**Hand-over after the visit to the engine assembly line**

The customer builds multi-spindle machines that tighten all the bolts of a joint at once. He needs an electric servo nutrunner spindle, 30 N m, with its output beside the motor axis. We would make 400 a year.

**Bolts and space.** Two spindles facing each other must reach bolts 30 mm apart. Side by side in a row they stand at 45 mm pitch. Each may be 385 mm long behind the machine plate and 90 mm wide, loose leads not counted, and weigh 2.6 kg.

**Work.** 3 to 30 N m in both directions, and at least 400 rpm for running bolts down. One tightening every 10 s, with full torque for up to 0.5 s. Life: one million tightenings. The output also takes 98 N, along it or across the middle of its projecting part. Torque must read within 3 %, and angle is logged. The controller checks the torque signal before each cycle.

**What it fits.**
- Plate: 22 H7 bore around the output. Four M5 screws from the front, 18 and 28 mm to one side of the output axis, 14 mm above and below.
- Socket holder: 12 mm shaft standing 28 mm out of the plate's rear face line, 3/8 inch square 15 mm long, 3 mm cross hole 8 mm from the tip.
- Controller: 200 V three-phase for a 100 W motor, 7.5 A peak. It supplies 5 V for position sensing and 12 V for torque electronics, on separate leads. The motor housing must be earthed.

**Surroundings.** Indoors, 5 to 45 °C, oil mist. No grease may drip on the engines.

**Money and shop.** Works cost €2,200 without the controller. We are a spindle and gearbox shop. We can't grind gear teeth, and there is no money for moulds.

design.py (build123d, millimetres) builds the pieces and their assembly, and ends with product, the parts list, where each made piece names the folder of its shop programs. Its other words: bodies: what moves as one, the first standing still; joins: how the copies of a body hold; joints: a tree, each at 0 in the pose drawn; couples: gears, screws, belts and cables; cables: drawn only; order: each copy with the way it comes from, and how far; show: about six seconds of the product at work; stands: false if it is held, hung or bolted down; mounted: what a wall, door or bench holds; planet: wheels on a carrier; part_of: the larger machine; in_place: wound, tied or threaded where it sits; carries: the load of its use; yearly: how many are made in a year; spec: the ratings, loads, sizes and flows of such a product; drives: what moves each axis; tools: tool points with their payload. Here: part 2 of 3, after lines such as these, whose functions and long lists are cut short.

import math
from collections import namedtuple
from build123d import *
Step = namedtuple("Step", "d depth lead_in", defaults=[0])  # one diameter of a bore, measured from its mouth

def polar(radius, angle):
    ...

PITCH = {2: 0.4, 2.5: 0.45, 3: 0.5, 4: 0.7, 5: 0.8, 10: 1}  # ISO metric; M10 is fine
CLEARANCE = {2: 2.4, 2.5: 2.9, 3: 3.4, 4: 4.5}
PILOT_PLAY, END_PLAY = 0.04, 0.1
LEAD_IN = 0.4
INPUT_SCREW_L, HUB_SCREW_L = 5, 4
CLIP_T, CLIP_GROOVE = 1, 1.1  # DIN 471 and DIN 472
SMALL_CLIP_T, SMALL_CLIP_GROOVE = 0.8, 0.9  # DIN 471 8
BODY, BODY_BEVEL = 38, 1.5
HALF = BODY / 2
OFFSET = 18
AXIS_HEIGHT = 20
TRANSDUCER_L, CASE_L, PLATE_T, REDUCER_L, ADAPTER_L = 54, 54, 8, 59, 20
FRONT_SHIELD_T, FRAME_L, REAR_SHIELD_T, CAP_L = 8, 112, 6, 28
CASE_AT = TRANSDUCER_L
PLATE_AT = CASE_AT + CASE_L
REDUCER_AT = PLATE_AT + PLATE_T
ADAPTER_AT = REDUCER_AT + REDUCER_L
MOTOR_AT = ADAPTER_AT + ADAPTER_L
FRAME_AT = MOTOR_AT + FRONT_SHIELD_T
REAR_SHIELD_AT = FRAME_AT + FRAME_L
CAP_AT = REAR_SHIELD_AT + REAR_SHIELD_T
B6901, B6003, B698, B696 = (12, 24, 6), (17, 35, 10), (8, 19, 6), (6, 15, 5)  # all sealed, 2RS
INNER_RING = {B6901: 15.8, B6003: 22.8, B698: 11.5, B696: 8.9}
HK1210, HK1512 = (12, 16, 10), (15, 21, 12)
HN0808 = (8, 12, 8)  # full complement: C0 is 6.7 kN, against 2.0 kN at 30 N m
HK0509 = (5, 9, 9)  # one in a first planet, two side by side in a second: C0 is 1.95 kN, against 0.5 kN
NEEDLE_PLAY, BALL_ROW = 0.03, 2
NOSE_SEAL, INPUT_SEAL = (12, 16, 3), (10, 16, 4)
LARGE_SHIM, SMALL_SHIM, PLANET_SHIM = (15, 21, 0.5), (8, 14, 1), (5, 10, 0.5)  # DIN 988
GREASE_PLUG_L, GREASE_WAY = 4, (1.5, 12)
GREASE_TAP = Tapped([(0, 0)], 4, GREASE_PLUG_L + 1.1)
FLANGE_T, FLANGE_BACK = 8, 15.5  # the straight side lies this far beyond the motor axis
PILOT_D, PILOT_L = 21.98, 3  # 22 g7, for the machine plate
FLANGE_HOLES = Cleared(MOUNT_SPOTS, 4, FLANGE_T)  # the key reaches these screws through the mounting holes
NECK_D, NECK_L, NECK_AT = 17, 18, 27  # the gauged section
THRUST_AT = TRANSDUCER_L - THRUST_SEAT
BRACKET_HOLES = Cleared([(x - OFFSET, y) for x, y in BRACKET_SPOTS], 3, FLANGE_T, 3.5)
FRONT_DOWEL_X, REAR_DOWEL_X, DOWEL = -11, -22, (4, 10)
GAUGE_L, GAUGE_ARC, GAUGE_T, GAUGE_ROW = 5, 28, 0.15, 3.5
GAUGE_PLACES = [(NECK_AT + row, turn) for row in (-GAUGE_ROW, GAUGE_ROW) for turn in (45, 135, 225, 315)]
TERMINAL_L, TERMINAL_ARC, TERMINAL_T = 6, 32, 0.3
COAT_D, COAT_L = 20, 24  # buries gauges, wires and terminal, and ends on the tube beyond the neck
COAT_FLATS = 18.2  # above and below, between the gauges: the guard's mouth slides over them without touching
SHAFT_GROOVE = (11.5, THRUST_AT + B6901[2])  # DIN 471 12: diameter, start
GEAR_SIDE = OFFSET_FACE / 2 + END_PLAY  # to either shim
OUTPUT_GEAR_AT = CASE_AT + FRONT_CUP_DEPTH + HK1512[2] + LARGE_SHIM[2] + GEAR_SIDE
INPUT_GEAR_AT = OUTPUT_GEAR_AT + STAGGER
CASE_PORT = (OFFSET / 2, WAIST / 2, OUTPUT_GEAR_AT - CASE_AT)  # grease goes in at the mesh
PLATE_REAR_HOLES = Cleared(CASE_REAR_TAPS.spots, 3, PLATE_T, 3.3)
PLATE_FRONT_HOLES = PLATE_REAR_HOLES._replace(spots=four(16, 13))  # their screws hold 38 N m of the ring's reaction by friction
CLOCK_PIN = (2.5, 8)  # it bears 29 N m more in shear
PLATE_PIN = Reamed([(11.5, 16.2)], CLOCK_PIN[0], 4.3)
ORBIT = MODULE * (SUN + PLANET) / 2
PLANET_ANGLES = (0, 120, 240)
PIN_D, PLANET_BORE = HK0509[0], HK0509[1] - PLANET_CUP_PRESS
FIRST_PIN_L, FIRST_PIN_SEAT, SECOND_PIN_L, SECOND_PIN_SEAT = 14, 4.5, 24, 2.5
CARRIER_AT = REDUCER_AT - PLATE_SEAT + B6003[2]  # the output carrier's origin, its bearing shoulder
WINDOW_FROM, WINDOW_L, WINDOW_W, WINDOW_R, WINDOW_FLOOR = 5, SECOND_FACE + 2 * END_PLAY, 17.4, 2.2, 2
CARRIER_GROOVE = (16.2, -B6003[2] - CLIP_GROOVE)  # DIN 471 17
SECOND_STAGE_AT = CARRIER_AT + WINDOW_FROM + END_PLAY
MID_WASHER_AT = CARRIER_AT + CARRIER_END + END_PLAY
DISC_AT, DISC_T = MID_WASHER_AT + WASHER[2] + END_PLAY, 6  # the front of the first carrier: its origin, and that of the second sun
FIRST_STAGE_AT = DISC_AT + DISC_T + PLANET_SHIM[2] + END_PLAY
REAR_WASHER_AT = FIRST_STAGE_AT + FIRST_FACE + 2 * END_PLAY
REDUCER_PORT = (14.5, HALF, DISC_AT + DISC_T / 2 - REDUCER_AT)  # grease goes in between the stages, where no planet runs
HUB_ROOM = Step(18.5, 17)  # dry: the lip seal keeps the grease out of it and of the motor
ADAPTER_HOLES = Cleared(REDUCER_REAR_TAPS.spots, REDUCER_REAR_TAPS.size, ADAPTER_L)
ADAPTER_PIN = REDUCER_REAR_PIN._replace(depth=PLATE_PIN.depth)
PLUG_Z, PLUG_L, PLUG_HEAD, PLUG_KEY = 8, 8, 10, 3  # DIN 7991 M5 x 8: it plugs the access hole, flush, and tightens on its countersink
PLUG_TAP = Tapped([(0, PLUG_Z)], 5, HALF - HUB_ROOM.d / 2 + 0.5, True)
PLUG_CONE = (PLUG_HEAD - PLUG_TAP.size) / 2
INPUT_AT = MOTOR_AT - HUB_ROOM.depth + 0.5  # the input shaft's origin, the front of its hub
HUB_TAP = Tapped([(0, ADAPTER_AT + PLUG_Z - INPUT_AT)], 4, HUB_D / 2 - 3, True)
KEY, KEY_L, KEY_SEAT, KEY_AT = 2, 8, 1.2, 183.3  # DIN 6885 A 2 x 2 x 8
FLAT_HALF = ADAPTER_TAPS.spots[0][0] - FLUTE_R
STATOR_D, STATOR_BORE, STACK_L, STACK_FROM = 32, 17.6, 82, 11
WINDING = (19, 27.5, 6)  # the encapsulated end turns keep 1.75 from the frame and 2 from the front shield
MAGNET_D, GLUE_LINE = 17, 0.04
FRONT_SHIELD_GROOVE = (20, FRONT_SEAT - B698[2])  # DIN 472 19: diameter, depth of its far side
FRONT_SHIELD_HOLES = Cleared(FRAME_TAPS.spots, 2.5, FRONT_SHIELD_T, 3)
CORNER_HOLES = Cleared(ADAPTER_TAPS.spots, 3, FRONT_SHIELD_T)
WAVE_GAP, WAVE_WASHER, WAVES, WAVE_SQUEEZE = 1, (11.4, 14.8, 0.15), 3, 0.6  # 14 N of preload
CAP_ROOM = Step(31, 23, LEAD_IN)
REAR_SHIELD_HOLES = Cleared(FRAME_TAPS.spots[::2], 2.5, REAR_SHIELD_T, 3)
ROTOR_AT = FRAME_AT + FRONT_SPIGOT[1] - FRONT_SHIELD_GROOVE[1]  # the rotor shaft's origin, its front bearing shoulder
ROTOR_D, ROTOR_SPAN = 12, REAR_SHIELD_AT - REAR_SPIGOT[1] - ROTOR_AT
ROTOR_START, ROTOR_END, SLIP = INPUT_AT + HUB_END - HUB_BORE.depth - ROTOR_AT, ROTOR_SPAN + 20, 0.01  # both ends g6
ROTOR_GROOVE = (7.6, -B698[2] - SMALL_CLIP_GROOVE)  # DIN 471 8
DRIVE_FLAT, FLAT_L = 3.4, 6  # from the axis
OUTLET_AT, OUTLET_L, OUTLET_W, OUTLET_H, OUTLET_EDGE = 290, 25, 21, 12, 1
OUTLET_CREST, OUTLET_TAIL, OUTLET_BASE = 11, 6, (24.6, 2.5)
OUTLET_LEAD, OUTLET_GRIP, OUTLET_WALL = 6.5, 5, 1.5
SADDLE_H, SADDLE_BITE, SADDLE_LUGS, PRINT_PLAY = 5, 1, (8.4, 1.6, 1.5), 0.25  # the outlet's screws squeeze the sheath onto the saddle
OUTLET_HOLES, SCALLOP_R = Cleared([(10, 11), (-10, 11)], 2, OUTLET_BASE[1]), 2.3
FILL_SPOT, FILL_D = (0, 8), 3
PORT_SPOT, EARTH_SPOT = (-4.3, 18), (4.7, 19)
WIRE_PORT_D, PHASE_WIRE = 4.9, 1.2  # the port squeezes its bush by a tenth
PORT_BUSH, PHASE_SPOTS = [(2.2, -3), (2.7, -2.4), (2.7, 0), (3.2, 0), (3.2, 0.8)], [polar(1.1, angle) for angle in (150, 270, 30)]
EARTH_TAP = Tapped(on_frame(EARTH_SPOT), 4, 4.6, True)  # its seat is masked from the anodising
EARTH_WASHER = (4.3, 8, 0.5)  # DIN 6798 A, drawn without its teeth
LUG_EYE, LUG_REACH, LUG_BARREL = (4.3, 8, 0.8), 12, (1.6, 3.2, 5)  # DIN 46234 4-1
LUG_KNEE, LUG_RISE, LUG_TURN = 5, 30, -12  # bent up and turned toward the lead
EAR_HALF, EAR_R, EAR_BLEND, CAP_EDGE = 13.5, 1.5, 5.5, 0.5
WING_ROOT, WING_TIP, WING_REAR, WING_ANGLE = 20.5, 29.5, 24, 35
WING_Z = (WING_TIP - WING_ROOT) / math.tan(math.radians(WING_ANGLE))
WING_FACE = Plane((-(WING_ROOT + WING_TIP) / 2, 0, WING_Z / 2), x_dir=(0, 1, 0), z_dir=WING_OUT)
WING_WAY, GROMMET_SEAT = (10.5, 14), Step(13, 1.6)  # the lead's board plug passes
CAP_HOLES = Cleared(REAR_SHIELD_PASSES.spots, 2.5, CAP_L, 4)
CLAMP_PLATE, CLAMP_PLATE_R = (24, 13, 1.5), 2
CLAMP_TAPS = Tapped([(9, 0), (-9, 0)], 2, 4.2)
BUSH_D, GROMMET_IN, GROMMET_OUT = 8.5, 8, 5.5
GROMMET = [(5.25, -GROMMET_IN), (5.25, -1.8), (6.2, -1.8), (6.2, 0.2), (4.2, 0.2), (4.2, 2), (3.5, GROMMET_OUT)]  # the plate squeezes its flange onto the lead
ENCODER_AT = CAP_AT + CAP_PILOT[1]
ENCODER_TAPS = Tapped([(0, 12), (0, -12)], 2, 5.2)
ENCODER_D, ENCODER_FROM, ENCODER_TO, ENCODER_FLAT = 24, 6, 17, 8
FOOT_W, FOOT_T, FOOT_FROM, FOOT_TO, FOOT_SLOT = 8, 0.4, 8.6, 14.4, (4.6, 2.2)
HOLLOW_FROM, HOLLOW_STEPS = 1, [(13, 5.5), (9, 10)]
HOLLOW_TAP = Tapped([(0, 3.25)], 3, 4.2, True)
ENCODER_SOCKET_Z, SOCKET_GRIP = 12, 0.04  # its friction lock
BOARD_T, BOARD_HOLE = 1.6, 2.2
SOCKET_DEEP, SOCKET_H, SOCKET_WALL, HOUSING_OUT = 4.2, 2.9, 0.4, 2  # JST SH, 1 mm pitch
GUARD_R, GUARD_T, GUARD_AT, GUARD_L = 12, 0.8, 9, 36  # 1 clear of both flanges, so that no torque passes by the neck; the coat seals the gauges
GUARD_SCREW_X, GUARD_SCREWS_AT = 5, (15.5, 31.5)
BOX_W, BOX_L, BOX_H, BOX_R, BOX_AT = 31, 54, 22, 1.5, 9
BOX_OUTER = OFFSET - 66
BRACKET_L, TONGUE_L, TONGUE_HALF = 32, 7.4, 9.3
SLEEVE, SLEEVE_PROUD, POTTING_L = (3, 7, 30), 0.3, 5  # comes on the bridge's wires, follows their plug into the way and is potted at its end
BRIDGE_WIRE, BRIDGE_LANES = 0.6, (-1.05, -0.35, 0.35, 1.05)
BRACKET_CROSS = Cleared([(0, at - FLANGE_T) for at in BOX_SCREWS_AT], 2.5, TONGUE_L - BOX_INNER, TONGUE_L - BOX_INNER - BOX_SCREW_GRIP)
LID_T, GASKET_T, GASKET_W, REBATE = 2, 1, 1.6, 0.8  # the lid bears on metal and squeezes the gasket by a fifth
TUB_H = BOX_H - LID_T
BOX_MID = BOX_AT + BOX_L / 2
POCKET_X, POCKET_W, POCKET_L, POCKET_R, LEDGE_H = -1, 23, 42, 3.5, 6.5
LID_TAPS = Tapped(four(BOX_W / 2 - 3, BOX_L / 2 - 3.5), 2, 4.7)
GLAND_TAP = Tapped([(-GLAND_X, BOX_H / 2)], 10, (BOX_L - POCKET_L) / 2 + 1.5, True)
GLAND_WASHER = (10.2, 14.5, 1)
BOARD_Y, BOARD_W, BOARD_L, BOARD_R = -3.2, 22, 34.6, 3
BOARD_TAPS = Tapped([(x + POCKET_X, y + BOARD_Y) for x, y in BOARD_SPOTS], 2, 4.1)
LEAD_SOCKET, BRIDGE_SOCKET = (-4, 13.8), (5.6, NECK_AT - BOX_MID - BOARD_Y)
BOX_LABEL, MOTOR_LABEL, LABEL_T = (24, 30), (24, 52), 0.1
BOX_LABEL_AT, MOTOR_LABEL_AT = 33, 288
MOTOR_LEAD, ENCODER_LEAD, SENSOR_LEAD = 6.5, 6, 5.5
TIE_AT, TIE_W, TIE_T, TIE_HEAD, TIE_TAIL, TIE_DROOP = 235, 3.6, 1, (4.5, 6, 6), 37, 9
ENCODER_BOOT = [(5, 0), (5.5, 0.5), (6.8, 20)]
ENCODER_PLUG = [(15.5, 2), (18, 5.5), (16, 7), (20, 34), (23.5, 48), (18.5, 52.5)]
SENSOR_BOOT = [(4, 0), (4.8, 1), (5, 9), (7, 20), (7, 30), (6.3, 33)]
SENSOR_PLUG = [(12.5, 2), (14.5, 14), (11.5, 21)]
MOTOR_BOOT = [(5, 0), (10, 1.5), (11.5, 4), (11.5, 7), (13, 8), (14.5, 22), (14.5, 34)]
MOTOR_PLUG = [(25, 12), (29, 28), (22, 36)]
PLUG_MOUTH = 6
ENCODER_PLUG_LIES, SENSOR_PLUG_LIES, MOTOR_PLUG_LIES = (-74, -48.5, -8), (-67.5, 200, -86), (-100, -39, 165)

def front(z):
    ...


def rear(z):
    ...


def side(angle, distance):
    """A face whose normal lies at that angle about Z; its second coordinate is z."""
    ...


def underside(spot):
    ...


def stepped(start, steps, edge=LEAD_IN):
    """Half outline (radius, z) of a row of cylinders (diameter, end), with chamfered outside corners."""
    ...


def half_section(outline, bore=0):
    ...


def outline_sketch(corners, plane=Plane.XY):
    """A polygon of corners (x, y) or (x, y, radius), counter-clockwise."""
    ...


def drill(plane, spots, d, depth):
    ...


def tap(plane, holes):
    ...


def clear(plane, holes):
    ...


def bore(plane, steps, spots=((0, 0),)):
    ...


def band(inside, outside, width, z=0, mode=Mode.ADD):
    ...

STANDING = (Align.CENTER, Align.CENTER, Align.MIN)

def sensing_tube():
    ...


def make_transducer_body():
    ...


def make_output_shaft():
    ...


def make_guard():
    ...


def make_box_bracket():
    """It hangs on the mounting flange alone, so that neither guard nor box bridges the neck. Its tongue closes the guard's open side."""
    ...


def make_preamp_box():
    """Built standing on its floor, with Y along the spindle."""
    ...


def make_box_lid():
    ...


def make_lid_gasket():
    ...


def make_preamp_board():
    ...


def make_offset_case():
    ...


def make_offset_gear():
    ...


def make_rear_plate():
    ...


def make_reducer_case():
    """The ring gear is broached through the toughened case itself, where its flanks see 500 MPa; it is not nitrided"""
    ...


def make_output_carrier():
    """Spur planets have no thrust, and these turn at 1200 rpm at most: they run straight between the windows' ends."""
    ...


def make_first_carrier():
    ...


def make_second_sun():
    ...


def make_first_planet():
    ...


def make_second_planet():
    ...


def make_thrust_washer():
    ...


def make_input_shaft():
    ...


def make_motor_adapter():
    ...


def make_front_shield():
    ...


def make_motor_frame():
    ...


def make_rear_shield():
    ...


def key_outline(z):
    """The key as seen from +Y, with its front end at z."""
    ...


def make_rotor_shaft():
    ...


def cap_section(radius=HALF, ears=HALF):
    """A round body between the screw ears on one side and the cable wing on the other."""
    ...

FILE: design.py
def make_encoder_cap():
    with BuildPart() as cap:
        extrude(cap_section(), CAP_L)
        chamfer(cap.edges().group_by(Axis.Z)[-1], CAP_EDGE)
        with BuildSketch(Plane.XZ):
            Polygon((-WING_ROOT, 0), (-WING_TIP, WING_Z), (-WING_REAR, CAP_L), (-BODY, CAP_L), (-BODY, 0), align=None)
        extrude(amount=HALF, both=True, mode=Mode.SUBTRACT)
        bore(front(0), [CAP_ROOM])
        clear(rear(CAP_L), CAP_HOLES)
        drill(WING_FACE, [(0, 0)], *WING_WAY)
        bore(WING_FACE, [GROMMET_SEAT])
        tap(WING_FACE, CLAMP_TAPS)
    return cap.part


def make_clamp_plate():
    with BuildPart() as plate:
        with BuildSketch():
            RectangleRounded(*CLAMP_PLATE[:2], CLAMP_PLATE_R)
            Circle(BUSH_D / 2, mode=Mode.SUBTRACT)
            with Locations(*CLAMP_TAPS.spots):
                Circle(CLEARANCE[CLAMP_TAPS.size] / 2, mode=Mode.SUBTRACT)
        extrude(amount=CLAMP_PLATE[2])
    return plate.part


def outlet_room():
    """The hollow of the outlet with its filling hole."""
    wall = OUTLET_WALL
    with BuildPart(mode=Mode.PRIVATE) as room:
        with BuildSketch(Plane.YZ):
            Polygon((OUTLET_GRIP, 0), (OUTLET_L - wall, 0), (OUTLET_L - wall, OUTLET_TAIL - wall), (OUTLET_CREST, OUTLET_H - wall), (OUTLET_GRIP, OUTLET_H - wall), align=None)
        extrude(amount=OUTLET_W / 2 - wall, both=True)
        with Locations(*OUTLET_HOLES.spots):
            Cylinder(SCALLOP_R + wall, OUTLET_H, align=STANDING, mode=Mode.SUBTRACT)
        with Locations(FILL_SPOT):
            Cylinder(FILL_D / 2, OUTLET_H, align=STANDING)
    return room.part


def make_lead_outlet():
    """Built standing on its base, with Y along the motor; the lead enters at y = 0."""
    with BuildPart() as outlet:
        with BuildSketch(Plane.YZ):
            Polygon((0, 0), (OUTLET_L, 0), (OUTLET_L, OUTLET_TAIL), (OUTLET_CREST, OUTLET_H), (0, OUTLET_H), align=None)
        extrude(amount=OUTLET_W / 2, both=True)
        fillet(outlet.edges().filter_by_position(Axis.Z, OUTLET_TAIL + 1, OUTLET_H).filter_by(Axis.X, reverse=True), OUTLET_EDGE)
        with BuildSketch():
            RectangleRounded(OUTLET_BASE[0], OUTLET_L, OUTLET_WALL, align=(Align.CENTER, Align.MIN))
        extrude(amount=OUTLET_BASE[1])
        add(outlet_room(), mode=Mode.SUBTRACT)
        bore(rear(OUTLET_H), [Step(2 * SCALLOP_R, OUTLET_H - OUTLET_BASE[1])], OUTLET_HOLES.spots)
        drill(side(-90, 0), [(0, OUTLET_LEAD)], MOTOR_LEAD, OUTLET_GRIP)
        with Locations((0, OUTLET_GRIP / 2, 0)):
            Box(MOTOR_LEAD, OUTLET_GRIP, OUTLET_LEAD, align=STANDING, mode=Mode.SUBTRACT)
        with Locations((0, OUTLET_GRIP / 2, -PRINT_PLAY)):
            Box(*(size + 2 * PRINT_PLAY for size in SADDLE_LUGS), align=STANDING, mode=Mode.SUBTRACT)
        clear(rear(OUTLET_BASE[1]), OUTLET_HOLES)
    return outlet.part


def make_lead_saddle():
    """The lower jaw of the motor lead's grip; its lugs key it in the outlet."""
    with BuildPart() as saddle:
        Box(MOTOR_LEAD - 2 * PRINT_PLAY, OUTLET_GRIP, SADDLE_H, align=STANDING)
        Box(*SADDLE_LUGS, align=STANDING)
        drill(side(-90, OUTLET_GRIP / 2), [(0, OUTLET_LEAD + SADDLE_BITE)], MOTOR_LEAD, OUTLET_GRIP)
    return saddle.part


# ---- Bought parts
CAP_HEADS = {2: (3.8, 1.5), 2.5: (4.5, 2), 3: (5.5, 2.5), 4: (7, 3)}  # head, key
PAN_HEADS = {2: (4, 1.6), 2.5: (5, 2.1)}  # head, height
BUTTON_HEAD = [(3.8, 0), (3.8, 0.3), (3.45, 0.9), (2.6, 1.7), (1.55, 2.2)]  # ISO 7380 M4


def ring(inside, outside, width):
    with BuildPart() as part:
        band(inside, outside, width)
    return part.part


def shank(size, length, top=0):
    return [(0.38 * size, -length), (size / 2, 0.12 * size - length), (size / 2, top)]


def key_socket(key, z, depth):
    with BuildSketch(rear(z), mode=Mode.PRIVATE) as socket:
        RegularPolygon(key / 2, 6, major_radius=False)
    extrude(socket.sketch, -depth, mode=Mode.SUBTRACT)


def make_cap_screw(size, length):
    head, key = CAP_HEADS[size]
    with BuildPart() as screw:
        revolve(half_section([*shank(size, length), (head / 2, 0), (head / 2, 0.9 * size), (0.45 * head, size)]), Axis.Z)
        key_socket(key, size, 0.55 * size)
    return screw.part


def make_pan_screw(size, length):
    head, height = PAN_HEADS[size]
    with BuildPart() as screw:
        revolve(half_section([*shank(size, length), (head / 2, 0), (head / 2, height)]), Axis.Z)
        fillet(screw.edges().sort_by(Axis.Z)[-1], height / 2)
        with BuildSketch(rear(height)):
            for turn in (0, 90):
                Rectangle(size, size / 4, rotation=turn)
        extrude(amount=-height / 2, mode=Mode.SUBTRACT)
    return screw.part


def make_earth_screw(length=5):
    with BuildPart() as screw:
        revolve(half_section([*shank(EARTH_TAP.size, length), *BUTTON_HEAD]), Axis.Z)
        key_socket(2.5, BUTTON_HEAD[-1][1], 1.3)
    return screw.part


def make_lid_screw(length=6):
    size = LID_TAPS.size
    with BuildPart() as screw:
        revolve(half_section([*shank(size, length, -0.62 * size), (1.12 * size, 0)]), Axis.Z)
        key_socket(1.3, 0, 0.9)
    return screw.part


def make_access_screw():
    with BuildPart() as screw:
        revolve(half_section([*shank(PLUG_TAP.size, PLUG_L, -PLUG_CONE), (PLUG_HEAD / 2, 0)]), Axis.Z)
        key_socket(PLUG_KEY, 0, 2.3)
    return screw.part


def make_set_screw(size, length):
    with BuildPart() as screw:
        revolve(half_section(shank(size, length)), Axis.Z)
        key_socket(size / 2, 0, 0.4 * length)
    return screw.part


def make_pin(d, length):
    with BuildPart() as pin:
        revolve(half_section(stepped(0, [(d, length)], min(d / 10, LEAD_IN))), Axis.Z)
    return pin.part


def make_inner_ring(bearing):
    """With its row of balls, which holds the outer ring, as a plain band"""
    inside, _, width = bearing
    with BuildPart() as part:
        band(inside, INNER_RING[bearing], width)
        band(inside, INNER_RING[bearing] + 1.2, BALL_ROW, (width - BALL_ROW) / 2)
    return part.part


def make_outer_ring(bearing):
    with BuildPart() as part:
        revolve(half_section(stepped(0, [bearing[1:]], 0.3), INNER_RING[bearing] + 0.5), Axis.Z)
        band(0, INNER_RING[bearing] + 1.2 + NEEDLE_PLAY, BALL_ROW + NEEDLE_PLAY, (bearing[2] - BALL_ROW - NEEDLE_PLAY) / 2, Mode.SUBTRACT)
    return part.part


def make_needle_bearing(inside, outside, width):
    """Cup and needles as one ring"""
    with BuildPart() as part:
        revolve(half_section(stepped(0, [(outside, width)], 0.3), inside + NEEDLE_PLAY), Axis.Z)
    return part.part


def make_key():
    with BuildPart() as key:
        add(key_outline(0))
        extrude(amount=KEY)
    return key.part


def make_shim(inside, outside, width):
    return ring(inside + 0.2, outside - 0.1, width)


def make_lip_seal(inside, outside, width):
    """Its lip is drawn as it lies on the shaft, and its open side looks along +Z"""
    with BuildPart() as seal:
        band(inside, outside, width)
        band(inside + 1.2, outside - 1.4, width - 1, 1, Mode.SUBTRACT)
    return seal.part


def make_circlip(groove, rim, thickness=CLIP_T):
    """A retaining ring between its groove's diameter and its free rim, with an eye at each end; its lugs are left off"""
    with BuildPart() as clip:
        with BuildSketch():
            Circle(max(groove, rim) / 2)
            Circle(min(groove, rim) / 2, mode=Mode.SUBTRACT)
            Rectangle(groove, 1.5, align=(Align.MIN, Align.CENTER), mode=Mode.SUBTRACT)
            with Locations(*(polar((groove + rim) / 4, math.degrees(way * 4 / groove)) for way in (1, -1))):
                Circle(0.5, mode=Mode.SUBTRACT)
        extrude(amount=thickness)
    return clip.part


def make_wave_washer():
    """Drawn at its free height."""
    inside, outside, strip = WAVE_WASHER
    rise = WAVE_GAP + WAVE_SQUEEZE - strip
    with BuildPart() as washer:
        for wave in range(WAVES):
            for phase in range(0, 361, 45):
                with BuildSketch(Plane.XZ.rotated((0, 0, (360 * wave + phase) / WAVES))):
                    with Locations((inside / 2, rise * (1 - math.cos(math.radians(phase))) / 2)):
                        Rectangle((outside - inside) / 2, strip, align=(Align.MIN, Align.MIN))
            loft()
    return washer.part


def make_stator():
    with BuildPart() as stator:
        band(STATOR_BORE, STATOR_D - GLUE_LINE, STACK_L)
        for z in (-WINDING[2], STACK_L):
            band(*WINDING, z)
        ends = stator.edges().filter_by(GeomType.CIRCLE).group_by(Axis.Z)
        fillet(ends[0] + ends[-1], 1.5)
    return stator.part


def make_foil(length, arc, thickness):
    """A gauge or solder terminal, curved to the neck and centred on +X."""
    with BuildPart() as foil:
        with BuildSketch(Plane.XZ.rotated((0, 0, -arc / 2))):
            with Locations((NECK_D / 2, 0)):
                Rectangle(thickness, length, align=(Align.MIN, Align.CENTER))
        revolve(axis=Axis.Z, revolution_arc=arc)
    return foil.part


def make_gauge_coat():
    gauge = make_foil(GAUGE_L, GAUGE_ARC, GAUGE_T)
    with BuildPart() as coat:
        revolve(half_section(stepped(NECK_AT - COAT_L / 2, [(COAT_D, NECK_AT + COAT_L / 2)], 0.6)), Axis.Z)
        Box(BODY, COAT_FLATS, TRANSDUCER_L, align=STANDING, mode=Mode.INTERSECT)
        add(sensing_tube(), mode=Mode.SUBTRACT)
        with Locations(*(Pos(0, 0, station) * Rot(0, 0, turn) for station, turn in GAUGE_PLACES)):
            add(gauge, mode=Mode.SUBTRACT)
        with Locations(Pos(0, 0, NECK_AT) * Rot(0, 0, 180)):
            add(make_foil(TERMINAL_L, TERMINAL_ARC, TERMINAL_T), mode=Mode.SUBTRACT)
    return coat.part


def make_board_socket(ways):
    """Its mouth looks along +X."""
    with BuildPart() as socket:
        Box(SOCKET_DEEP, ways + 2, SOCKET_H, align=STANDING)
        with Locations((1, 0, SOCKET_WALL)):
            Box(SOCKET_DEEP, ways + 0.6, SOCKET_H - 2 * SOCKET_WALL, align=STANDING, mode=Mode.SUBTRACT)
    return socket.part


def make_board_plug(ways, narrower=0):
    with BuildPart() as plug:
        with Locations((1, 0, SOCKET_WALL)):
            Box(SOCKET_DEEP, ways + 0.6 - narrower, SOCKET_H - 2 * SOCKET_WALL, align=STANDING)
        with Locations(((SOCKET_DEEP + HOUSING_OUT) / 2, 0, SOCKET_WALL / 2)):
            Box(HOUSING_OUT, ways + 2, SOCKET_H - SOCKET_WALL, align=STANDING)
    return plug.part


ENCODER_SOCKET = Pos(SOCKET_DEEP / 2 - ENCODER_FLAT, 0, ENCODER_SOCKET_Z) * Rot(0, 0, 180)


def make_encoder_body():
    """With its two spring feet, and the lead's socket in its flat side."""
    with BuildPart() as body:
        with BuildSketch(rear(ENCODER_FROM)):
            Circle(ENCODER_D / 2)
            with Locations((-ENCODER_FLAT, 0)):
                Rectangle(BODY, BODY, align=(Align.MAX, Align.CENTER), mode=Mode.SUBTRACT)
            with Locations(*ENCODER_TAPS.spots):
                Circle(SCALLOP_R, mode=Mode.SUBTRACT)
        extrude(amount=ENCODER_TO - ENCODER_FROM)
        bore(front(ENCODER_FROM), [Step(HOLLOW_STEPS[1][0] + NEEDLE_PLAY, HOLLOW_STEPS[1][1] + END_PLAY - ENCODER_FROM)])
        with BuildSketch(Plane.YZ):
            Polygon((FOOT_FROM, 0), (FOOT_TO, 0), (FOOT_TO, FOOT_T), (FOOT_FROM + FOOT_T, FOOT_T), (FOOT_FROM + FOOT_T, ENCODER_FROM), (FOOT_FROM, ENCODER_FROM), align=None)
            mirror(about=Plane.YZ)
        extrude(amount=FOOT_W / 2, both=True)
        with BuildSketch():
            with Locations(*ENCODER_TAPS.spots):
                SlotOverall(*FOOT_SLOT)
        extrude(amount=FOOT_T, mode=Mode.SUBTRACT)
        with Locations(ENCODER_SOCKET):
            add(make_board_plug(8, SOCKET_GRIP), mode=Mode.SUBTRACT)
    return body.part


def make_encoder_shaft():
    with BuildPart() as shaft:
        revolve(half_section(stepped(HOLLOW_FROM, HOLLOW_STEPS, 0.3)), Axis.Z)
        bore(front(HOLLOW_FROM), [Step(B696[0], HOLLOW_STEPS[1][1] - HOLLOW_FROM, 0.3)])
        tap(side(0, HOLLOW_STEPS[0][0] / 2), HOLLOW_TAP)
    return shaft.part


def make_gland():
    with BuildPart() as gland:
        revolve(half_section([(5, -7), (5, 0), (5.2, 0), (5.2, 5.5), (7.25, 5.5), (7.25, 12), (6.6, 15), (5.2, 18)]), Axis.Z)
        with BuildSketch():
            RegularPolygon(6.5, 6, major_radius=False)
        extrude(amount=3.5)
        Hole(SENSOR_LEAD / 2)
    return gland.part


LUG_PLACE = Pos(*EARTH_SPOT, EARTH_WASHER[2]) * Rot(0, 0, LUG_TURN)
LUG_BEND = Pos(0, -LUG_KNEE) * Rot(-LUG_RISE, 0, 0)
LUG_MOUTH = LUG_BEND * Pos(0, LUG_KNEE - LUG_REACH, LUG_BARREL[1] / 2 - 0.1) * Rot(-90, 0, 0)  # Z runs into the barrel


def make_earth_lug():
    hole, eye, thickness = LUG_EYE
    tongue, behind = 0.75 * LUG_BARREL[1], (Align.CENTER, Align.MAX, Align.MIN)
    with BuildPart() as lug:
        with BuildSketch():
            Circle(eye / 2)
            Rectangle(tongue, LUG_KNEE, align=behind[:2])
            Circle(hole / 2, mode=Mode.SUBTRACT)
        extrude(amount=thickness)
        with Locations(LUG_BEND):
            Box(tongue, LUG_REACH - LUG_KNEE - LUG_BARREL[2] + 0.5, thickness, align=behind)
        with Locations(LUG_MOUTH):
            add(ring(*LUG_BARREL))
    return lug.part


def make_port_bush():
    with BuildPart() as bush:
        revolve(half_section(PORT_BUSH), Axis.Z)
        drill(rear(PORT_BUSH[-1][1]), PHASE_SPOTS, PHASE_WIRE, OUTLET_H)
    return bush.part


def make_outlet_potting():
    lug, seat = make_earth_lug(), EARTH_WASHER[2] + LUG_EYE[2]
    with BuildPart() as potting:
        add(outlet_room())
        with Locations(LUG_PLACE):
            add(lug, mode=Mode.SUBTRACT)
        with Locations(EARTH_SPOT):
            Cylinder(LUG_EYE[1] / 2 + GLUE_LINE, seat + BUTTON_HEAD[-1][1], align=STANDING, mode=Mode.SUBTRACT)
        with Locations(PORT_SPOT):
            Cylinder(*PORT_BUSH[-1], align=STANDING, mode=Mode.SUBTRACT)
    return potting.part


def make_wire_seal():
    with BuildPart() as seal:
        Cylinder(SLEEVE[0] / 2 - GLUE_LINE / 2, POTTING_L, align=STANDING)
        drill(rear(POTTING_L), [(0, lane) for lane in BRIDGE_LANES], BRIDGE_WIRE, POTTING_L)
    return seal.part


def make_label(width, length):
    with BuildPart() as label:
        with BuildSketch():
            RectangleRounded(width, length, 1)
        extrude(amount=LABEL_T)
    return label.part


def make_cable_tie():
    """Round the motor and the three leads, with its head and tail on the far side."""
    loop = [(HALF, FLAT_HALF), (FLAT_HALF, HALF), (-FLAT_HALF, HALF), (-HALF - FLAT_HALF, 0, SENSOR_LEAD / 2), (-FLAT_HALF, -HALF), (FLAT_HALF, -HALF), (HALF, -FLAT_HALF)]
    with BuildPart() as tie:
        with BuildSketch():
            add(outline_sketch(loop))
            offset(amount=TIE_T)
            add(outline_sketch(loop), mode=Mode.SUBTRACT)
            with Locations((HALF + TIE_HEAD[0] - TIE_T, FLAT_HALF - TIE_HEAD[1] / 2)):
                Rectangle(TIE_TAIL, TIE_T, rotation=TIE_DROOP, align=(Align.MIN, Align.CENTER))
        extrude(amount=TIE_W)
        with Locations((HALF, FLAT_HALF, TIE_W / 2)):
            Box(*TIE_HEAD, align=(Align.MIN, Align.MAX, Align.CENTER))
    return tie.part


def make_boot(outline, lead):
    with BuildPart() as boot:
        revolve(half_section(outline, lead), Axis.Z)
    return boot.part


def make_plug(steps, pins, lead):
    """A round plug: shell, ribbed coupling nut, keyed mouth and pins."""
    mouth, end = steps[-1]
    (_, nut_from), (nut, nut_to) = steps[-3:-1]
    with BuildPart() as plug:
        revolve(half_section(stepped(0, steps, 0.6)), Axis.Z)
        with BuildSketch(rear(nut_from + 2)):
            with PolarLocations(nut / 2 + 0.2, 24):
                Circle(0.6)
        extrude(amount=nut_to - nut_from - 4, mode=Mode.SUBTRACT)
        with BuildSketch(rear(end)):
            Circle(mouth / 2 - 1)
            with PolarLocations(mouth / 4, pins):
                Circle(mouth / 30, mode=Mode.SUBTRACT)
            with Locations((mouth / 2 - 1, 0)):
                Rectangle(1.6, 1.6, mode=Mode.SUBTRACT)
        extrude(amount=-PLUG_MOUTH, mode=Mode.SUBTRACT)
        band(0, lead, end - 2 * PLUG_MOUTH, mode=Mode.SUBTRACT)
    return plug.part


# ---- Places: the spindle lies along +Y, with its mounting face at y = 0
def at(station, x=0, y=0, turn=0):
    return Pos(0, 0, AXIS_HEIGHT) * Rot(-90, 0, 0) * Pos(x, y, station) * Rot(0, 0, turn)


def seats(place, plane, holes, lift=0):
    """Where the heads of a pattern of screws bear."""
    return [place * plane.location * Pos(*spot, lift - getattr(holes, "sunk", 0)) for spot in holes.spots]


def lying(plug, x, y, heading):
    return Plane((x, y, max(d for d, _ in plug) / 2), x_dir=(0, 0, 1), z_dir=(*polar(1, heading), 0)).location


def point(place, x=0, y=0, z=0):
    return [round(v, 2) for v in (place * Pos(x, y, z)).position]


def way(place, x=0, y=0, z=0):
    return [round(v, 3) for v in (place * Pos(x, y, z)).position - place.position]


BOX_PLACE = Pos(BOX_OUTER + BOX_W / 2, BOX_MID, AXIS_HEIGHT - BOX_H / 2)
BOARD_PLACE = BOX_PLACE * Pos(POCKET_X, BOARD_Y, LEDGE_H)
GLAND_PLACE = seats(BOX_PLACE, side(90, BOX_L / 2), GLAND_TAP)[0]
LEAD_SOCKET_PLACE = BOARD_PLACE * Pos(*LEAD_SOCKET, BOARD_T) * Rot(0, 0, 90)
BRIDGE_SOCKET_PLACE = BOARD_PLACE * Pos(*BRIDGE_SOCKET, BOARD_T) * Pos(SOCKET_H / 2, 0, SOCKET_DEEP / 2) * Rot(0, -90, 0)  # its mouth looks up
SLEEVE_PLACE = at(NECK_AT, TONGUE_L + SLEEVE_PROUD) * side(180, 0).location
ENCODER_SOCKET_PLACE = at(ENCODER_AT) * ENCODER_SOCKET
WING_PLACE = at(CAP_AT) * WING_FACE.location
OUTLET_PLACE = at(OUTLET_AT) * side(180, HALF).location
EARTH_PLACE = OUTLET_PLACE * LUG_PLACE
GREASE_PLACES = [at(CASE_AT) * underside(CASE_PORT).location, at(REDUCER_AT) * underside(REDUCER_PORT).location]
ENCODER_PLUG_PLACE = lying(ENCODER_PLUG, *ENCODER_PLUG_LIES)
SENSOR_PLUG_PLACE = lying(SENSOR_PLUG, *SENSOR_PLUG_LIES)
MOTOR_PLUG_PLACE = lying(MOTOR_PLUG, *MOTOR_PLUG_LIES)

if __name__ == "__main__":
    offset_gear, first_planet, second_planet, washer = make_offset_gear(), make_first_planet(), make_second_planet(), make_thrust_washer()
    large_needles, small_needles, planet_needles = (make_needle_bearing(*size) for size in (HK1512, HN0808, HK0509))
    large_shim, small_shim, planet_shim = make_shim(*LARGE_SHIM), make_shim(*SMALL_SHIM), make_shim(*PLANET_SHIM)
    dowel, clock_pin, gauge = make_pin(*DOWEL), make_pin(*CLOCK_PIN), make_foil(GAUGE_L, GAUGE_ARC, GAUGE_T)
    gear_places = [at(INPUT_GEAR_AT), at(OUTPUT_GEAR_AT, OFFSET, turn=30) * Rot(180, 0, 0)]
    orbits = [Rot(0, 0, angle) * Pos(ORBIT, 0) for angle in PLANET_ANGLES]
    assembly = Compound(children=[
        at(0, OFFSET) * make_transducer_body(),  # Transducer body-1
        at(0, OFFSET) * make_output_shaft(),  # Output shaft-1
        at(-PILOT_L, OFFSET) * make_lip_seal(*NOSE_SEAL),  # Nose seal-1
        at(NOSE_SEAL[2] - PILOT_L, OFFSET) * make_needle_bearing(*HK1210),  # Nose bearing-1
        at(THRUST_AT, OFFSET) * make_inner_ring(B6901),  # Output bearing inner-1
        at(THRUST_AT, OFFSET) * make_outer_ring(B6901),  # Output bearing outer-1
        at(SHAFT_GROOVE[1], OFFSET) * make_circlip(SHAFT_GROOVE[0], 15.5),  # Output circlip-1
        *[at(station, OFFSET, turn=turn) * gauge for station, turn in GAUGE_PLACES[:4]],  # Strain gauge
        *[at(station, OFFSET, turn=turn) * gauge for station, turn in GAUGE_PLACES[4:]],  # Left-hand gauge
        at(NECK_AT, OFFSET, turn=180) * make_foil(TERMINAL_L, TERMINAL_ARC, TERMINAL_T),  # Bridge terminal-1
        at(0, OFFSET) * make_gauge_coat(),  # Gauge coat-1
        at(GUARD_AT, OFFSET) * make_guard(),  # Guard-1
        at(FLANGE_T) * make_box_bracket(),  # Box bracket-1
        SLEEVE_PLACE * ring(*SLEEVE),  # Wire sleeve-1
        SLEEVE_PLACE * Pos(0, 0, SLEEVE[2] - POTTING_L) * make_wire_seal(),  # Wire seal-1

        *[at(station, GUARD_SCREW_X) * side(angle, TONGUE_HALF + GUARD_T).location * make_pan_screw(2.5, 5) for angle in (-90, 90) for station in GUARD_SCREWS_AT],  # Guard screw
        *[p * make_cap_screw(3, 10) for p in seats(at(0, OFFSET), front(0), BRACKET_HOLES)],  # Bracket screw
        *[p * make_cap_screw(2.5, 20) for p in seats(at(FLANGE_T), side(0, TONGUE_L), BRACKET_CROSS)],  # Box screw
        BOX_PLACE * make_preamp_box(),  # Preamp box-1
        BOX_PLACE * Pos(0, 0, TUB_H - (GASKET_T + REBATE) / 2) * make_lid_gasket(),  # Lid gasket-1
        BOX_PLACE * Pos(0, 0, BOX_H - LID_T) * make_box_lid(),  # Box lid-1
        *[p * make_lid_screw() for p in seats(BOX_PLACE, rear(BOX_H), LID_TAPS)],  # Lid screw
        BOX_PLACE * Pos(0, BOX_LABEL_AT - BOX_MID, BOX_H) * make_label(*BOX_LABEL),  # Box label-1
        BOARD_PLACE * make_preamp_board(),  # Preamp board-1
        *[p * make_pan_screw(2, 5) for p in seats(BOX_PLACE, rear(LEDGE_H), BOARD_TAPS, BOARD_T)],  # Board screw
        LEAD_SOCKET_PLACE * make_board_socket(8),  # Lead socket-1
        *[p * make_board_plug(8) for p in (LEAD_SOCKET_PLACE, ENCODER_SOCKET_PLACE)],  # Lead plug
        BRIDGE_SOCKET_PLACE * make_board_socket(4),  # Bridge socket-1
        BRIDGE_SOCKET_PLACE * make_board_plug(4),  # Bridge plug-1
        GLAND_PLACE * ring(*GLAND_WASHER),  # Gland washer-1
        GLAND_PLACE * Pos(0, 0, GLAND_WASHER[2]) * make_gland(),  # Gland-1
        *[p * make_cap_screw(4, 16) for p in seats(at(0, OFFSET), front(TRANSDUCER_L - FLANGE_T), FLANGE_HOLES)],  # Flange screw
        at(CASE_AT) * make_offset_case(),  # Offset case-1
        *[at(station - DOWEL[1] / 2, x) * dowel for station, x in ((CASE_AT, FRONT_DOWEL_X), (PLATE_AT, REAR_DOWEL_X))],  # Dowel
        *[p * offset_gear for p in gear_places],  # Offset gear
        *[p * Pos(0, 0, GEAR_SIDE) * large_shim for p in gear_places],  # Large shim
        *[p * Pos(0, 0, GEAR_SIDE + LARGE_SHIM[2]) * large_needles for p in gear_places],  # Large needle bearing
        *[p * Pos(0, 0, -GEAR_SIDE - SMALL_SHIM[2]) * small_shim for p in gear_places],  # Small shim
        *[p * Pos(0, 0, -GEAR_SIDE - SMALL_SHIM[2] - HN0808[2]) * small_needles for p in gear_places],  # Small needle bearing
        at(PLATE_AT) * make_rear_plate(),  # Rear plate-1
        *[p * make_cap_screw(3, 10) for p in seats(at(PLATE_AT), rear(PLATE_T), PLATE_REAR_HOLES)],  # Plate screw
        *[p * make_cap_screw(3, 10) for p in seats(at(PLATE_AT), front(0), PLATE_FRONT_HOLES)],  # Reducer screw
        at(REDUCER_AT) * make_reducer_case(),  # Reducer case-1
        *[at(station - CLOCK_PIN[1] / 2, *hole.spots[0]) * clock_pin for station, hole in ((REDUCER_AT, PLATE_PIN), (ADAPTER_AT, ADAPTER_PIN))],  # Clocking pin
        at(CARRIER_AT) * make_output_carrier(),  # Output carrier-1
        at(CARRIER_AT - B6003[2]) * make_inner_ring(B6003),  # Carrier bearing inner-1
        at(CARRIER_AT - B6003[2]) * make_outer_ring(B6003),  # Carrier bearing outer-1
        at(CARRIER_AT - B6003[2] - CLIP_T) * make_circlip(CARRIER_GROOVE[0], 20.8),  # Carrier circlip-1
        *[at(CARRIER_AT + WINDOW_FROM - SECOND_PIN_SEAT) * p * make_pin(PIN_D, SECOND_PIN_L) for p in orbits],  # Second pin
        *[at(SECOND_STAGE_AT + z) * p * planet_needles for p in orbits for z in (0, HK0509[2])],  # Second needle bearing
        *[at(SECOND_STAGE_AT) * p * second_planet for p in orbits],  # Second planet
        at(DISC_AT) * make_second_sun(),  # Second sun-1
        at(DISC_AT) * make_first_carrier(),  # First carrier-1
        *[at(DISC_AT + DISC_T - FIRST_PIN_SEAT) * p * make_pin(PIN_D, FIRST_PIN_L) for p in orbits],  # First pin
        *[at(FIRST_STAGE_AT) * p * planet_needles for p in orbits],  # First needle bearing
        *[at(FIRST_STAGE_AT) * p * first_planet for p in orbits],  # First planet
        *[at(DISC_AT + DISC_T) * p * planet_shim for p in orbits],  # First shim
        *[at(station) * washer for station in (REAR_WASHER_AT, MID_WASHER_AT)],  # Thrust washer
        *[p * make_set_screw(GREASE_TAP.size, GREASE_PLUG_L) for p in GREASE_PLACES],  # Port screw
        at(ADAPTER_AT) * make_motor_adapter(),  # Motor adapter-1
        *[p * make_cap_screw(2.5, 25) for p in seats(at(ADAPTER_AT), rear(ADAPTER_L), ADAPTER_HOLES)],  # Adapter screw
        seats(at(ADAPTER_AT), side(-90, HALF), PLUG_TAP)[0] * make_access_screw(),  # Access screw-1
        at(INPUT_AT) * make_input_shaft(),  # Input shaft-1
        at(MOTOR_AT - HUB_ROOM.depth) * Rot(180, 0, 0) * make_lip_seal(*INPUT_SEAL),  # Input seal-1
        at(KEY_AT) * side(90, B698[0] / 2 - KEY_SEAT).location * make_key(),  # Key-1
        seats(at(INPUT_AT), side(-90, DRIVE_FLAT), HUB_TAP, INPUT_SCREW_L)[0] * make_set_screw(HUB_TAP.size, INPUT_SCREW_L),  # Input set screw-1
        at(MOTOR_AT) * make_front_shield(),  # Front shield-1
        *[p * make_cap_screw(3, 16) for p in seats(at(MOTOR_AT), rear(FRONT_SHIELD_T), CORNER_HOLES)],  # Corner screw
        *[p * make_cap_screw(2.5, 10) for p in seats(at(MOTOR_AT), front(0), FRONT_SHIELD_HOLES)],  # Front shield screw
        at(FRAME_AT) * make_motor_frame(),  # Motor frame-1
        Pos(0, MOTOR_LABEL_AT, AXIS_HEIGHT + HALF) * make_label(*MOTOR_LABEL),  # Frame label-1
        at(FRAME_AT + STACK_FROM) * make_stator(),  # Stator-1
        at(FRAME_AT + STACK_FROM) * ring(ROTOR_D + GLUE_LINE, MAGNET_D, STACK_L),  # Rotor-1
        at(ROTOR_AT) * make_rotor_shaft(),  # Rotor shaft-1
        at(ROTOR_AT - B698[2]) * make_inner_ring(B698),  # Front bearing inner-1
        at(ROTOR_AT - B698[2]) * make_outer_ring(B698),  # Front bearing outer-1
        at(ROTOR_AT) * make_circlip(FRONT_SHIELD_GROOVE[0], 15.6),  # Shield circlip-1
        at(ROTOR_AT - B698[2] - SMALL_CLIP_T) * make_circlip(ROTOR_GROOVE[0], 11, SMALL_CLIP_T),  # Rotor circlip-1
        at(ROTOR_AT + ROTOR_SPAN) * make_inner_ring(B696),  # Rear bearing inner-1
        at(ROTOR_AT + ROTOR_SPAN) * make_outer_ring(B696),  # Rear bearing outer-1
        at(ROTOR_AT + ROTOR_SPAN + B696[2] - WAVE_SQUEEZE / 2) * make_wave_washer(),  # Wave washer-1
        at(REAR_SHIELD_AT) * make_rear_shield(),  # Rear shield-1
        *[p * make_cap_screw(2.5, 8) for p in seats(at(REAR_SHIELD_AT), rear(REAR_SHIELD_T), REAR_SHIELD_HOLES)],  # Rear shield screw
        at(ENCODER_AT) * make_encoder_body(),  # Encoder body-1
        at(ENCODER_AT) * make_encoder_shaft(),  # Encoder shaft-1
        seats(at(ENCODER_AT), side(0, (B696[0] - SLIP) / 2), HOLLOW_TAP, HUB_SCREW_L)[0] * make_set_screw(HOLLOW_TAP.size, HUB_SCREW_L),  # Hub set screw-1
        *[p * make_cap_screw(2, 5) for p in seats(at(ENCODER_AT), rear(FOOT_T), ENCODER_TAPS)],  # Foot screw
        at(CAP_AT) * make_encoder_cap(),  # Encoder cap-1
        *[p * make_cap_screw(2.5, 35) for p in seats(at(CAP_AT), rear(CAP_L), CAP_HOLES)],  # Cap screw
        WING_PLACE * make_clamp_plate(),  # Clamp plate-1
        WING_PLACE * make_boot(GROMMET, ENCODER_LEAD),  # Grommet-1
        *[p * make_pan_screw(2, 5) for p in seats(at(CAP_AT), WING_FACE, CLAMP_TAPS, CLAMP_PLATE[2])],  # Clamp screw
        OUTLET_PLACE * Pos(*PORT_SPOT) * make_port_bush(),  # Port bush-1
        EARTH_PLACE * Pos(0, 0, -EARTH_WASHER[2]) * ring(*EARTH_WASHER),  # Earth washer-1
        EARTH_PLACE * make_earth_lug(),  # Earth lug-1
        EARTH_PLACE * Pos(0, 0, LUG_EYE[2]) * make_earth_screw(),  # Earth screw-1
        OUTLET_PLACE * make_lead_outlet(),  # Lead outlet-1
        OUTLET_PLACE * Pos(0, OUTLET_GRIP / 2) * make_lead_saddle(),  # Lead saddle-1
        *[p * make_pan_screw(2, 8) for p in seats(OUTLET_PLACE, rear(OUTLET_BASE[1]), OUTLET_HOLES)],  # Outlet screw
        OUTLET_PLACE * make_outlet_potting(),  # Outlet potting-1
        at(TIE_AT) * make_cable_tie(),  # Cable tie-1
        ENCODER_PLUG_PLACE * make_boot(ENCODER_BOOT, ENCODER_LEAD),  # Encoder plug boot-1
        ENCODER_PLUG_PLACE * Pos(0, 0, ENCODER_BOOT[-1][1]) * make_plug(ENCODER_PLUG, 10, ENCODER_LEAD),  # Encoder plug-1
        SENSOR_PLUG_PLACE * make_boot(SENSOR_BOOT, SENSOR_LEAD),  # Transducer plug boot-1
        SENSOR_PLUG_PLACE * Pos(0, 0, SENSOR_BOOT[-1][1]) * make_plug(SENSOR_PLUG, 8, SENSOR_LEAD),  # Transducer plug-1
        MOTOR_PLUG_PLACE * make_boot(MOTOR_BOOT, MOTOR_LEAD),  # Motor plug boot-1
        MOTOR_PLUG_PLACE * Pos(0, 0, MOTOR_BOOT[-1][1]) * make_plug(MOTOR_PLUG, 4, MOTOR_LEAD),  # Motor plug-1
    ])


# ---- The product
FRONT, REAR, LEFT, RIGHT, ABOVE, BELOW = [0, -1, 0], [0, 1, 0], [-1, 0, 0], [1, 0, 0], [0, 0, 1], [0, 0, -1]
ALUMINIUM, ALLOY_STEEL, GEAR_STEEL = "aluminium 6061-T6", "alloy steel 42CrMo4", "case-hardening steel 16MnCr5"
BLACK = "black anodised"
MOTOR_KIT = "frameless servo motor 32 x 82, 3-phase 200 V, 0.19 N m/A, 100 W (0.32 N m at 3000 rpm), 1.26 N m peak when hot, 15000 rpm at most, encapsulated, flying leads"
ENCODER = "hollow-shaft optical servo encoder 24 mm, 6 mm bore, 5 V, 512 lines, A B Z and U V W commutation on three RS-422 pairs (wire-saving), 15000 rpm"
STAGES = (("First", "first carrier"), ("Second", "output carrier"))
GAUGES = [f"{name}-{k}" for name in ("Strain gauge", "Left-hand gauge") for k in (1, 2, 3, 4)]


def copies(name, count):
    return [f"{name}-{k + 1}" for k in range(count)]


def made(name, material, finish):
    return {name: {"folder": name.lower().replace(" ", "_"), "material": material, "finish": finish}}


def bought(name, what, material, finish, grams, **more):
    return {name: {"bought": what, "material": material, "finish": finish, "grams": grams, **more}}


def standard(name, what, finish="blackened steel"):
    return {name: {"bought": what, "finish": finish}}


def put(names, source=None, travel=30):
    step = {"put": [names] if isinstance(names, str) else names}
    return {**step, "from": source, "travel": travel} if source else step


def poured(name):
    return {"put": [name], "in_place": "poured"}


def rings(name):
    return [f"{name} bearing inner-1", f"{name} bearing outer-1"]


def cable(d, finish, *through):
    """Points are [x, y, z], or ([x, y, z], direction) where the cable is guided."""
    spots = [p[0] if isinstance(p, tuple) else p for p in through]
    chords = [(Vector(*b) - Vector(*a)).normalized() for a, b in zip(spots, spots[1:])]
    free = [[round(v, 3) for v in (a + b).normalized()] for a, b in zip([chords[0], *chords], [*chords, chords[-1]])]
    return {"d": d, "finish": finish, "through": [["frame", s, p[1] if isinstance(p, tuple) else f] for s, p, f in zip(spots, through, free)]}


def into_socket(place):
    return point(place, SOCKET_DEEP / 2 + HOUSING_OUT, 0, SOCKET_H / 2), way(place, x=-1)


def into_plug(place, boot, plug):
    return [(point(place, z=z), way(place, z=1)) for z in (0, boot[-1][1] + plug[-1][1] - 2 * PLUG_MOUTH)]


def phase_wire(across, spot, colour):
    """From the sheath through its hole in the port bush to the end turns."""
    u, v = (a + b for a, b in zip(PORT_SPOT, spot))
    winding_end = FRAME_AT + STACK_FROM + STACK_L + WINDING[2] - OUTLET_AT
    return cable(PHASE_WIRE, f"{colour} plastic", (point(OUTLET_PLACE, across, OUTLET_GRIP, OUTLET_LEAD + 1), REAR),
                 *[(point(OUTLET_PLACE, u, v, z), RIGHT) for z in (PORT_BUSH[-1][1], PORT_BUSH[0][1])], (point(OUTLET_PLACE, u + spot[0] / 2, winding_end, -8), FRONT))


def bridge_wire(lane, colour):
    """From the terminal through the sleeve, and in a loop down into the plug."""
    plug = point(BRIDGE_SOCKET_PLACE, SOCKET_DEEP / 2 + HOUSING_OUT, lane, SOCKET_H / 2)
    return cable(BRIDGE_WIRE, f"{colour} plastic", (point(at(NECK_AT + lane, OFFSET), -NECK_D / 2 - TERMINAL_T), LEFT), (point(SLEEVE_PLACE, 0, lane, SLEEVE[2]), LEFT),
                 (point(SLEEVE_PLACE, 4, lane, SLEEVE[2] + 1.6), ABOVE), (point(SLEEVE_PLACE, 7.5, lane, SLEEVE[2] + 3.5), LEFT), (plug, BELOW))


def gauge_wire(station, turn, tab):
    """An enamelled wire from one tab of a gauge, round the neck to the terminal; under the coat's flats it lies on the neck itself."""
    row = math.copysign(1, station - NECK_AT)
    lane = NECK_AT + row * (0.3 + 0.3 * tab if abs(turn - 180) > 90 else 1.6 + 0.8 * tab)
    count = round(abs(turn - 180) / 22)
    turns = [turn + (180 - turn) * k / count for k in range(count + 1)]
    stations = [NECK_AT + row * (1.6 + 0.8 * tab)] + [lane] * count
    return cable(0.2, "copper", *(point(at(s, OFFSET, turn=t), NECK_D / 2 + abs(polar(TERMINAL_T, t)[0]) + 0.1) for s, t in zip(stations, turns)))


product = {
    "name": "Servo nutrunner spindle, 30 N m, offset output",
    "yearly": 400,
    "part_of": "multi-spindle tightening machine",
    "stands": False,
    "mounted": ["Transducer body-1"],
    "pieces": {
        **made("Transducer body", ALLOY_STEEL, "blackened steel"),
        **made("Output shaft", GEAR_STEEL, "#57534f phosphate"),
        **made("Guard", "steel DC01", "blackened steel"),
        **made("Box bracket", ALUMINIUM, BLACK),
        **made("Preamp box", ALUMINIUM, BLACK),
        **made("Box lid", "aluminium 5052-H32", BLACK),
        **made("Lid gasket", "rubber NBR", "black rubber"),
        **made("Preamp board", "FR4", "green plastic"),
        **made("Offset case", "aluminium 7075-T6", "#8a8680 anodised"),
        **made("Offset gear", GEAR_STEEL, "steel"),
        **made("Rear plate", "steel C45", "blackened steel"),
        **made("Reducer case", ALLOY_STEEL, "#6f6b66 phosphate"),
        **made("Output carrier", ALLOY_STEEL, "steel"),
        **made("First carrier", ALLOY_STEEL, "steel"),
        **made("Second sun", GEAR_STEEL, "steel"),
        **made("First planet", GEAR_STEEL, "steel"),
        **made("Second planet", GEAR_STEEL, "steel"),
        **made("Thrust washer", "spring steel", "steel"),
        **made("Input shaft", GEAR_STEEL, "steel"),
        **made("Motor adapter", ALUMINIUM, "aluminium"),
        **made("Front shield", ALUMINIUM, "aluminium"),
        **made("Motor frame", "aluminium 6063-T6", BLACK),
        **made("Rear shield", ALUMINIUM, BLACK),
        **made("Rotor shaft", ALLOY_STEEL, "steel"),
        **made("Encoder cap", ALUMINIUM, BLACK),
        **made("Clamp plate", "stainless steel 304", "stainless steel"),
        **made("Lead outlet", "PA12", "#d9d3b8 plastic"),
        **made("Lead saddle", "PA12", "#d9d3b8 plastic"),
        **bought("Stator", MOTOR_KIT, "steel", "copper", 335),
        **bought("Rotor", MOTOR_KIT, "steel", "blackened steel", 69),
        **bought("Encoder body", ENCODER, "aluminium", "black anodised", 12),
        **bought("Encoder shaft", ENCODER, "brass", "brass", 5,
                 threads=[{"male": False, "d": HOLLOW_TAP.size, "pitch": PITCH[HOLLOW_TAP.size],
                           "from": [HOLLOW_STEPS[0][0] / 2, 0, HOLLOW_TAP.spots[0][1]], "to": [B696[0] / 2, 0, HOLLOW_TAP.spots[0][1]]}]),
        **{f"{name} bearing {half}": {"bought": f"BEARING {number}"} for half in ("inner", "outer")
           for name, number in (("Output", 6901), ("Carrier", 6003), ("Front", 698), ("Rear", 696))},
        **bought("Nose bearing", "needle roller bearing HK1210", "steel", "steel", 4.6),
        **bought("Large needle bearing", "needle roller bearing HK1512", "steel", "steel", 11),
        **bought("Small needle bearing", "full-complement needle roller bearing HN0808", "steel", "steel", 3),
        **bought("First needle bearing", "needle roller bearing HK0509", "steel", "steel", 2),
        **bought("Second needle bearing", "needle roller bearing HK0509", "steel", "steel", 2),
        **bought("First pin", "hardened and ground dowel pin 5 h6 x 14, 60 HRC", "steel", "steel", 2.1),
        **bought("Second pin", "hardened and ground dowel pin 5 h6 x 24, 60 HRC", "steel", "steel", 3.7),
        **bought("Large shim", "shim washer DIN 988 15 x 21 x 0.5", "spring steel", "steel", 0.65),
        **bought("Small shim", "shim washer DIN 988 8 x 14 x 1", "spring steel", "steel", 0.8),
        **bought("First shim", "shim washer DIN 988 5 x 10 x 0.5", "spring steel", "steel", 0.2),
        **bought("Key", "parallel key DIN 6885 A 2 x 2 x 8", "steel C45", "steel", 0.24),
        **bought("Output circlip", "circlip DIN 471 12 x 1", "spring steel", "blackened steel", 0.5, flexible=True),
        **bought("Carrier circlip", "circlip DIN 471 17 x 1", "spring steel", "blackened steel", 0.8, flexible=True),
        **bought("Shield circlip", "circlip DIN 472 19 x 1", "spring steel", "blackened steel", 0.8, flexible=True),
        **bought("Rotor circlip", "circlip DIN 471 8 x 0.8", "spring steel", "blackened steel", 0.2, flexible=True),
        **bought("Wave washer", "wave spring washer 11.4 x 14.8 x 0.15, three waves, 1.6 high", "spring steel", "blackened steel", 0.1, flexible=True),
        **bought("Nose seal", "shaft lip seal 12 x 16 x 3", "rubber NBR", "black rubber", 0.6),
        **bought("Input seal", "shaft lip seal 10 x 16 x 4, FKM", "rubber FKM", "black rubber", 1.2),
        **bought("Strain gauge", "foil strain gauge 175 ohm, grid at +45 degrees", "polyimide", "#c8862a plastic", 0.01),
        **bought("Left-hand gauge", "foil strain gauge 175 ohm, grid at -45 degrees", "polyimide", "#c8862a plastic", 0.01),
        **bought("Bridge terminal", "bondable solder terminal strip", "polyimide", "copper", 0.02),
        **bought("Gauge coat", "neutral-cure silicone cover coat over a polyurethane sealer", "silicone", "white rubber", 2),
        **bought("Lead socket", "connector JST SH 8-way, side entry", "PA6", "white plastic", 0.2),
        **bought("Lead plug", "connector JST SH 8-way, side entry", "PA6", "white plastic", 0.1),
        **bought("Bridge socket", "connector JST SH 4-way, top entry", "PA6", "white plastic", 0.1),
        **bought("Bridge plug", "connector JST SH 4-way, top entry", "PA6", "white plastic", 0.1),
        **bought("Earth lug", "earth ring terminal DIN 46234 4-1", "copper", "tin", 0.6),
        **bought("Earth washer", "serrated lock washer DIN 6798 A 4.3", "spring steel", "zinc steel", 0.15),
        **bought("Grommet", "strain relief grommet for 6 mm cable", "rubber CR", "grey rubber", 1),
        **bought("Port bush", "sealing grommet for a 4.9 mm hole and three 1.2 mm wires", "silicone", "black rubber", 0.08),
        **bought("Outlet potting", "oil-resistant polyurethane potting", "polyurethane", "black rubber", 2.5),
        **bought("Wire sleeve", "silicone grommet sleeve 3 x 7 x 30", "silicone", "grey rubber", 1.1),
        **bought("Wire seal", "neutral-cure silicone potting", "silicone", "white rubber", 0.04),
        **bought("Gland washer", "sealing washer DIN 7603 10 x 14.5 x 1", "aluminium", "aluminium", 0.2),
        **bought("Access screw", "countersunk screw DIN 7991 M5 x 8", "steel", "blackened steel", 1.5,
                 threads=[{"male": True, "d": PLUG_TAP.size, "pitch": PITCH[PLUG_TAP.size], "from": [0, 0, -PLUG_CONE], "to": [0, 0, -PLUG_L]}]),
        **bought("Cable tie", "cable tie 3.6 x 200", "PA6", "black plastic", 0.8, flexible=True),
        **bought("Box label", "blank self-adhesive rating label 24 x 30", "PET", "white plastic", 0.1),
        **bought("Frame label", "blank self-adhesive rating label 24 x 52", "PET", "white plastic", 0.2),
        **bought("Encoder plug", "round connector plug, 10 pins, 5 A, with boot", "zinc", "nickel", 45),
        **bought("Encoder plug boot", "round connector plug, 10 pins, 5 A, with boot", "rubber CR", "black rubber", 2),
        **bought("Transducer plug", "round connector plug, 8 pins, 2 A, with boot", "zinc", "nickel", 12),
        **bought("Transducer plug boot", "round connector plug, 8 pins, 2 A, with boot", "rubber CR", "black rubber", 3),
        **bought("Motor plug", "round connector plug, 4 pins, 250 V 13 A, with boot", "aluminium", "nickel", 45),
        **bought("Motor plug boot", "round connector plug, 4 pins, 250 V 13 A, with boot", "rubber CR", "black rubber", 12),
        **standard("Gland", "GLAND M10", "black plastic"),
        **standard("Dowel", "ISO2338 4x10", "steel"),
        **standard("Clocking pin", "ISO2338 2.5x8", "steel"),
        **standard("Flange screw", "ISO4762 M4x16"),
        **standard("Reducer screw", "ISO4762 M3x10"),
        **standard("Plate screw", "ISO4762 M3x10"),
        **standard("Bracket screw", "ISO4762 M3x10"),
        **standard("Adapter screw", "ISO4762 M2.5x25"),
        **standard("Corner screw", "ISO4762 M3x16"),
        **standard("Box screw", "ISO4762 M2.5x20"),
        **standard("Front shield screw", "ISO4762 M2.5x10"),
        **standard("Rear shield screw", "ISO4762 M2.5x8"),
        **standard("Cap screw", "ISO4762 M2.5x35"),
        **standard("Foot screw", "ISO4762 M2x5"),
        **standard("Port screw", "ISO4026 M4x4"),
        **standard("Input set screw", "ISO4026 M4x5"),
        **standard("Hub set screw", "ISO4026 M3x4"),
        **standard("Guard screw", "ISO7045 M2.5x5", "brass"),
        **standard("Earth screw", "ISO7380 M4x5", "zinc steel"),
        **standard("Board screw", "ISO7045 M2x5", "zinc steel"),
        **standard("Clamp screw", "ISO7045 M2x5", "zinc steel"),
        **standard("Outlet screw", "ISO7045 M2x8", "zinc steel"),
        **standard("Lid screw", "ISO10642 M2x6"),
    },
    "bodies": {
        "frame": ["Transducer body-1"],
        "output": ["Output shaft-1", "Output bearing inner-1", "Output circlip-1", "Offset gear-2"],
        "output carrier": ["Output carrier-1", "Offset gear-1", "Carrier bearing inner-1", "Carrier circlip-1", *copies("Second pin", 3)],
        "first carrier": ["First carrier-1", "Second sun-1", *copies("First pin", 3), *copies("First shim", 3)],
        "rotor": ["Rotor shaft-1", "Rotor-1", "Front bearing inner-1", "Rotor circlip-1", "Rear bearing inner-1", "Key-1", "Input shaft-1",
                  "Input set screw-1", "Encoder shaft-1", "Hub set screw-1"],
        **{f"first planet {k}": [f"First planet-{k}", f"First needle bearing-{k}"] for k in (1, 2, 3)},
        **{f"second planet {k}": [f"Second planet-{k}", f"Second needle bearing-{2 * k - 1}", f"Second needle bearing-{2 * k}"] for k in (1, 2, 3)},
    },
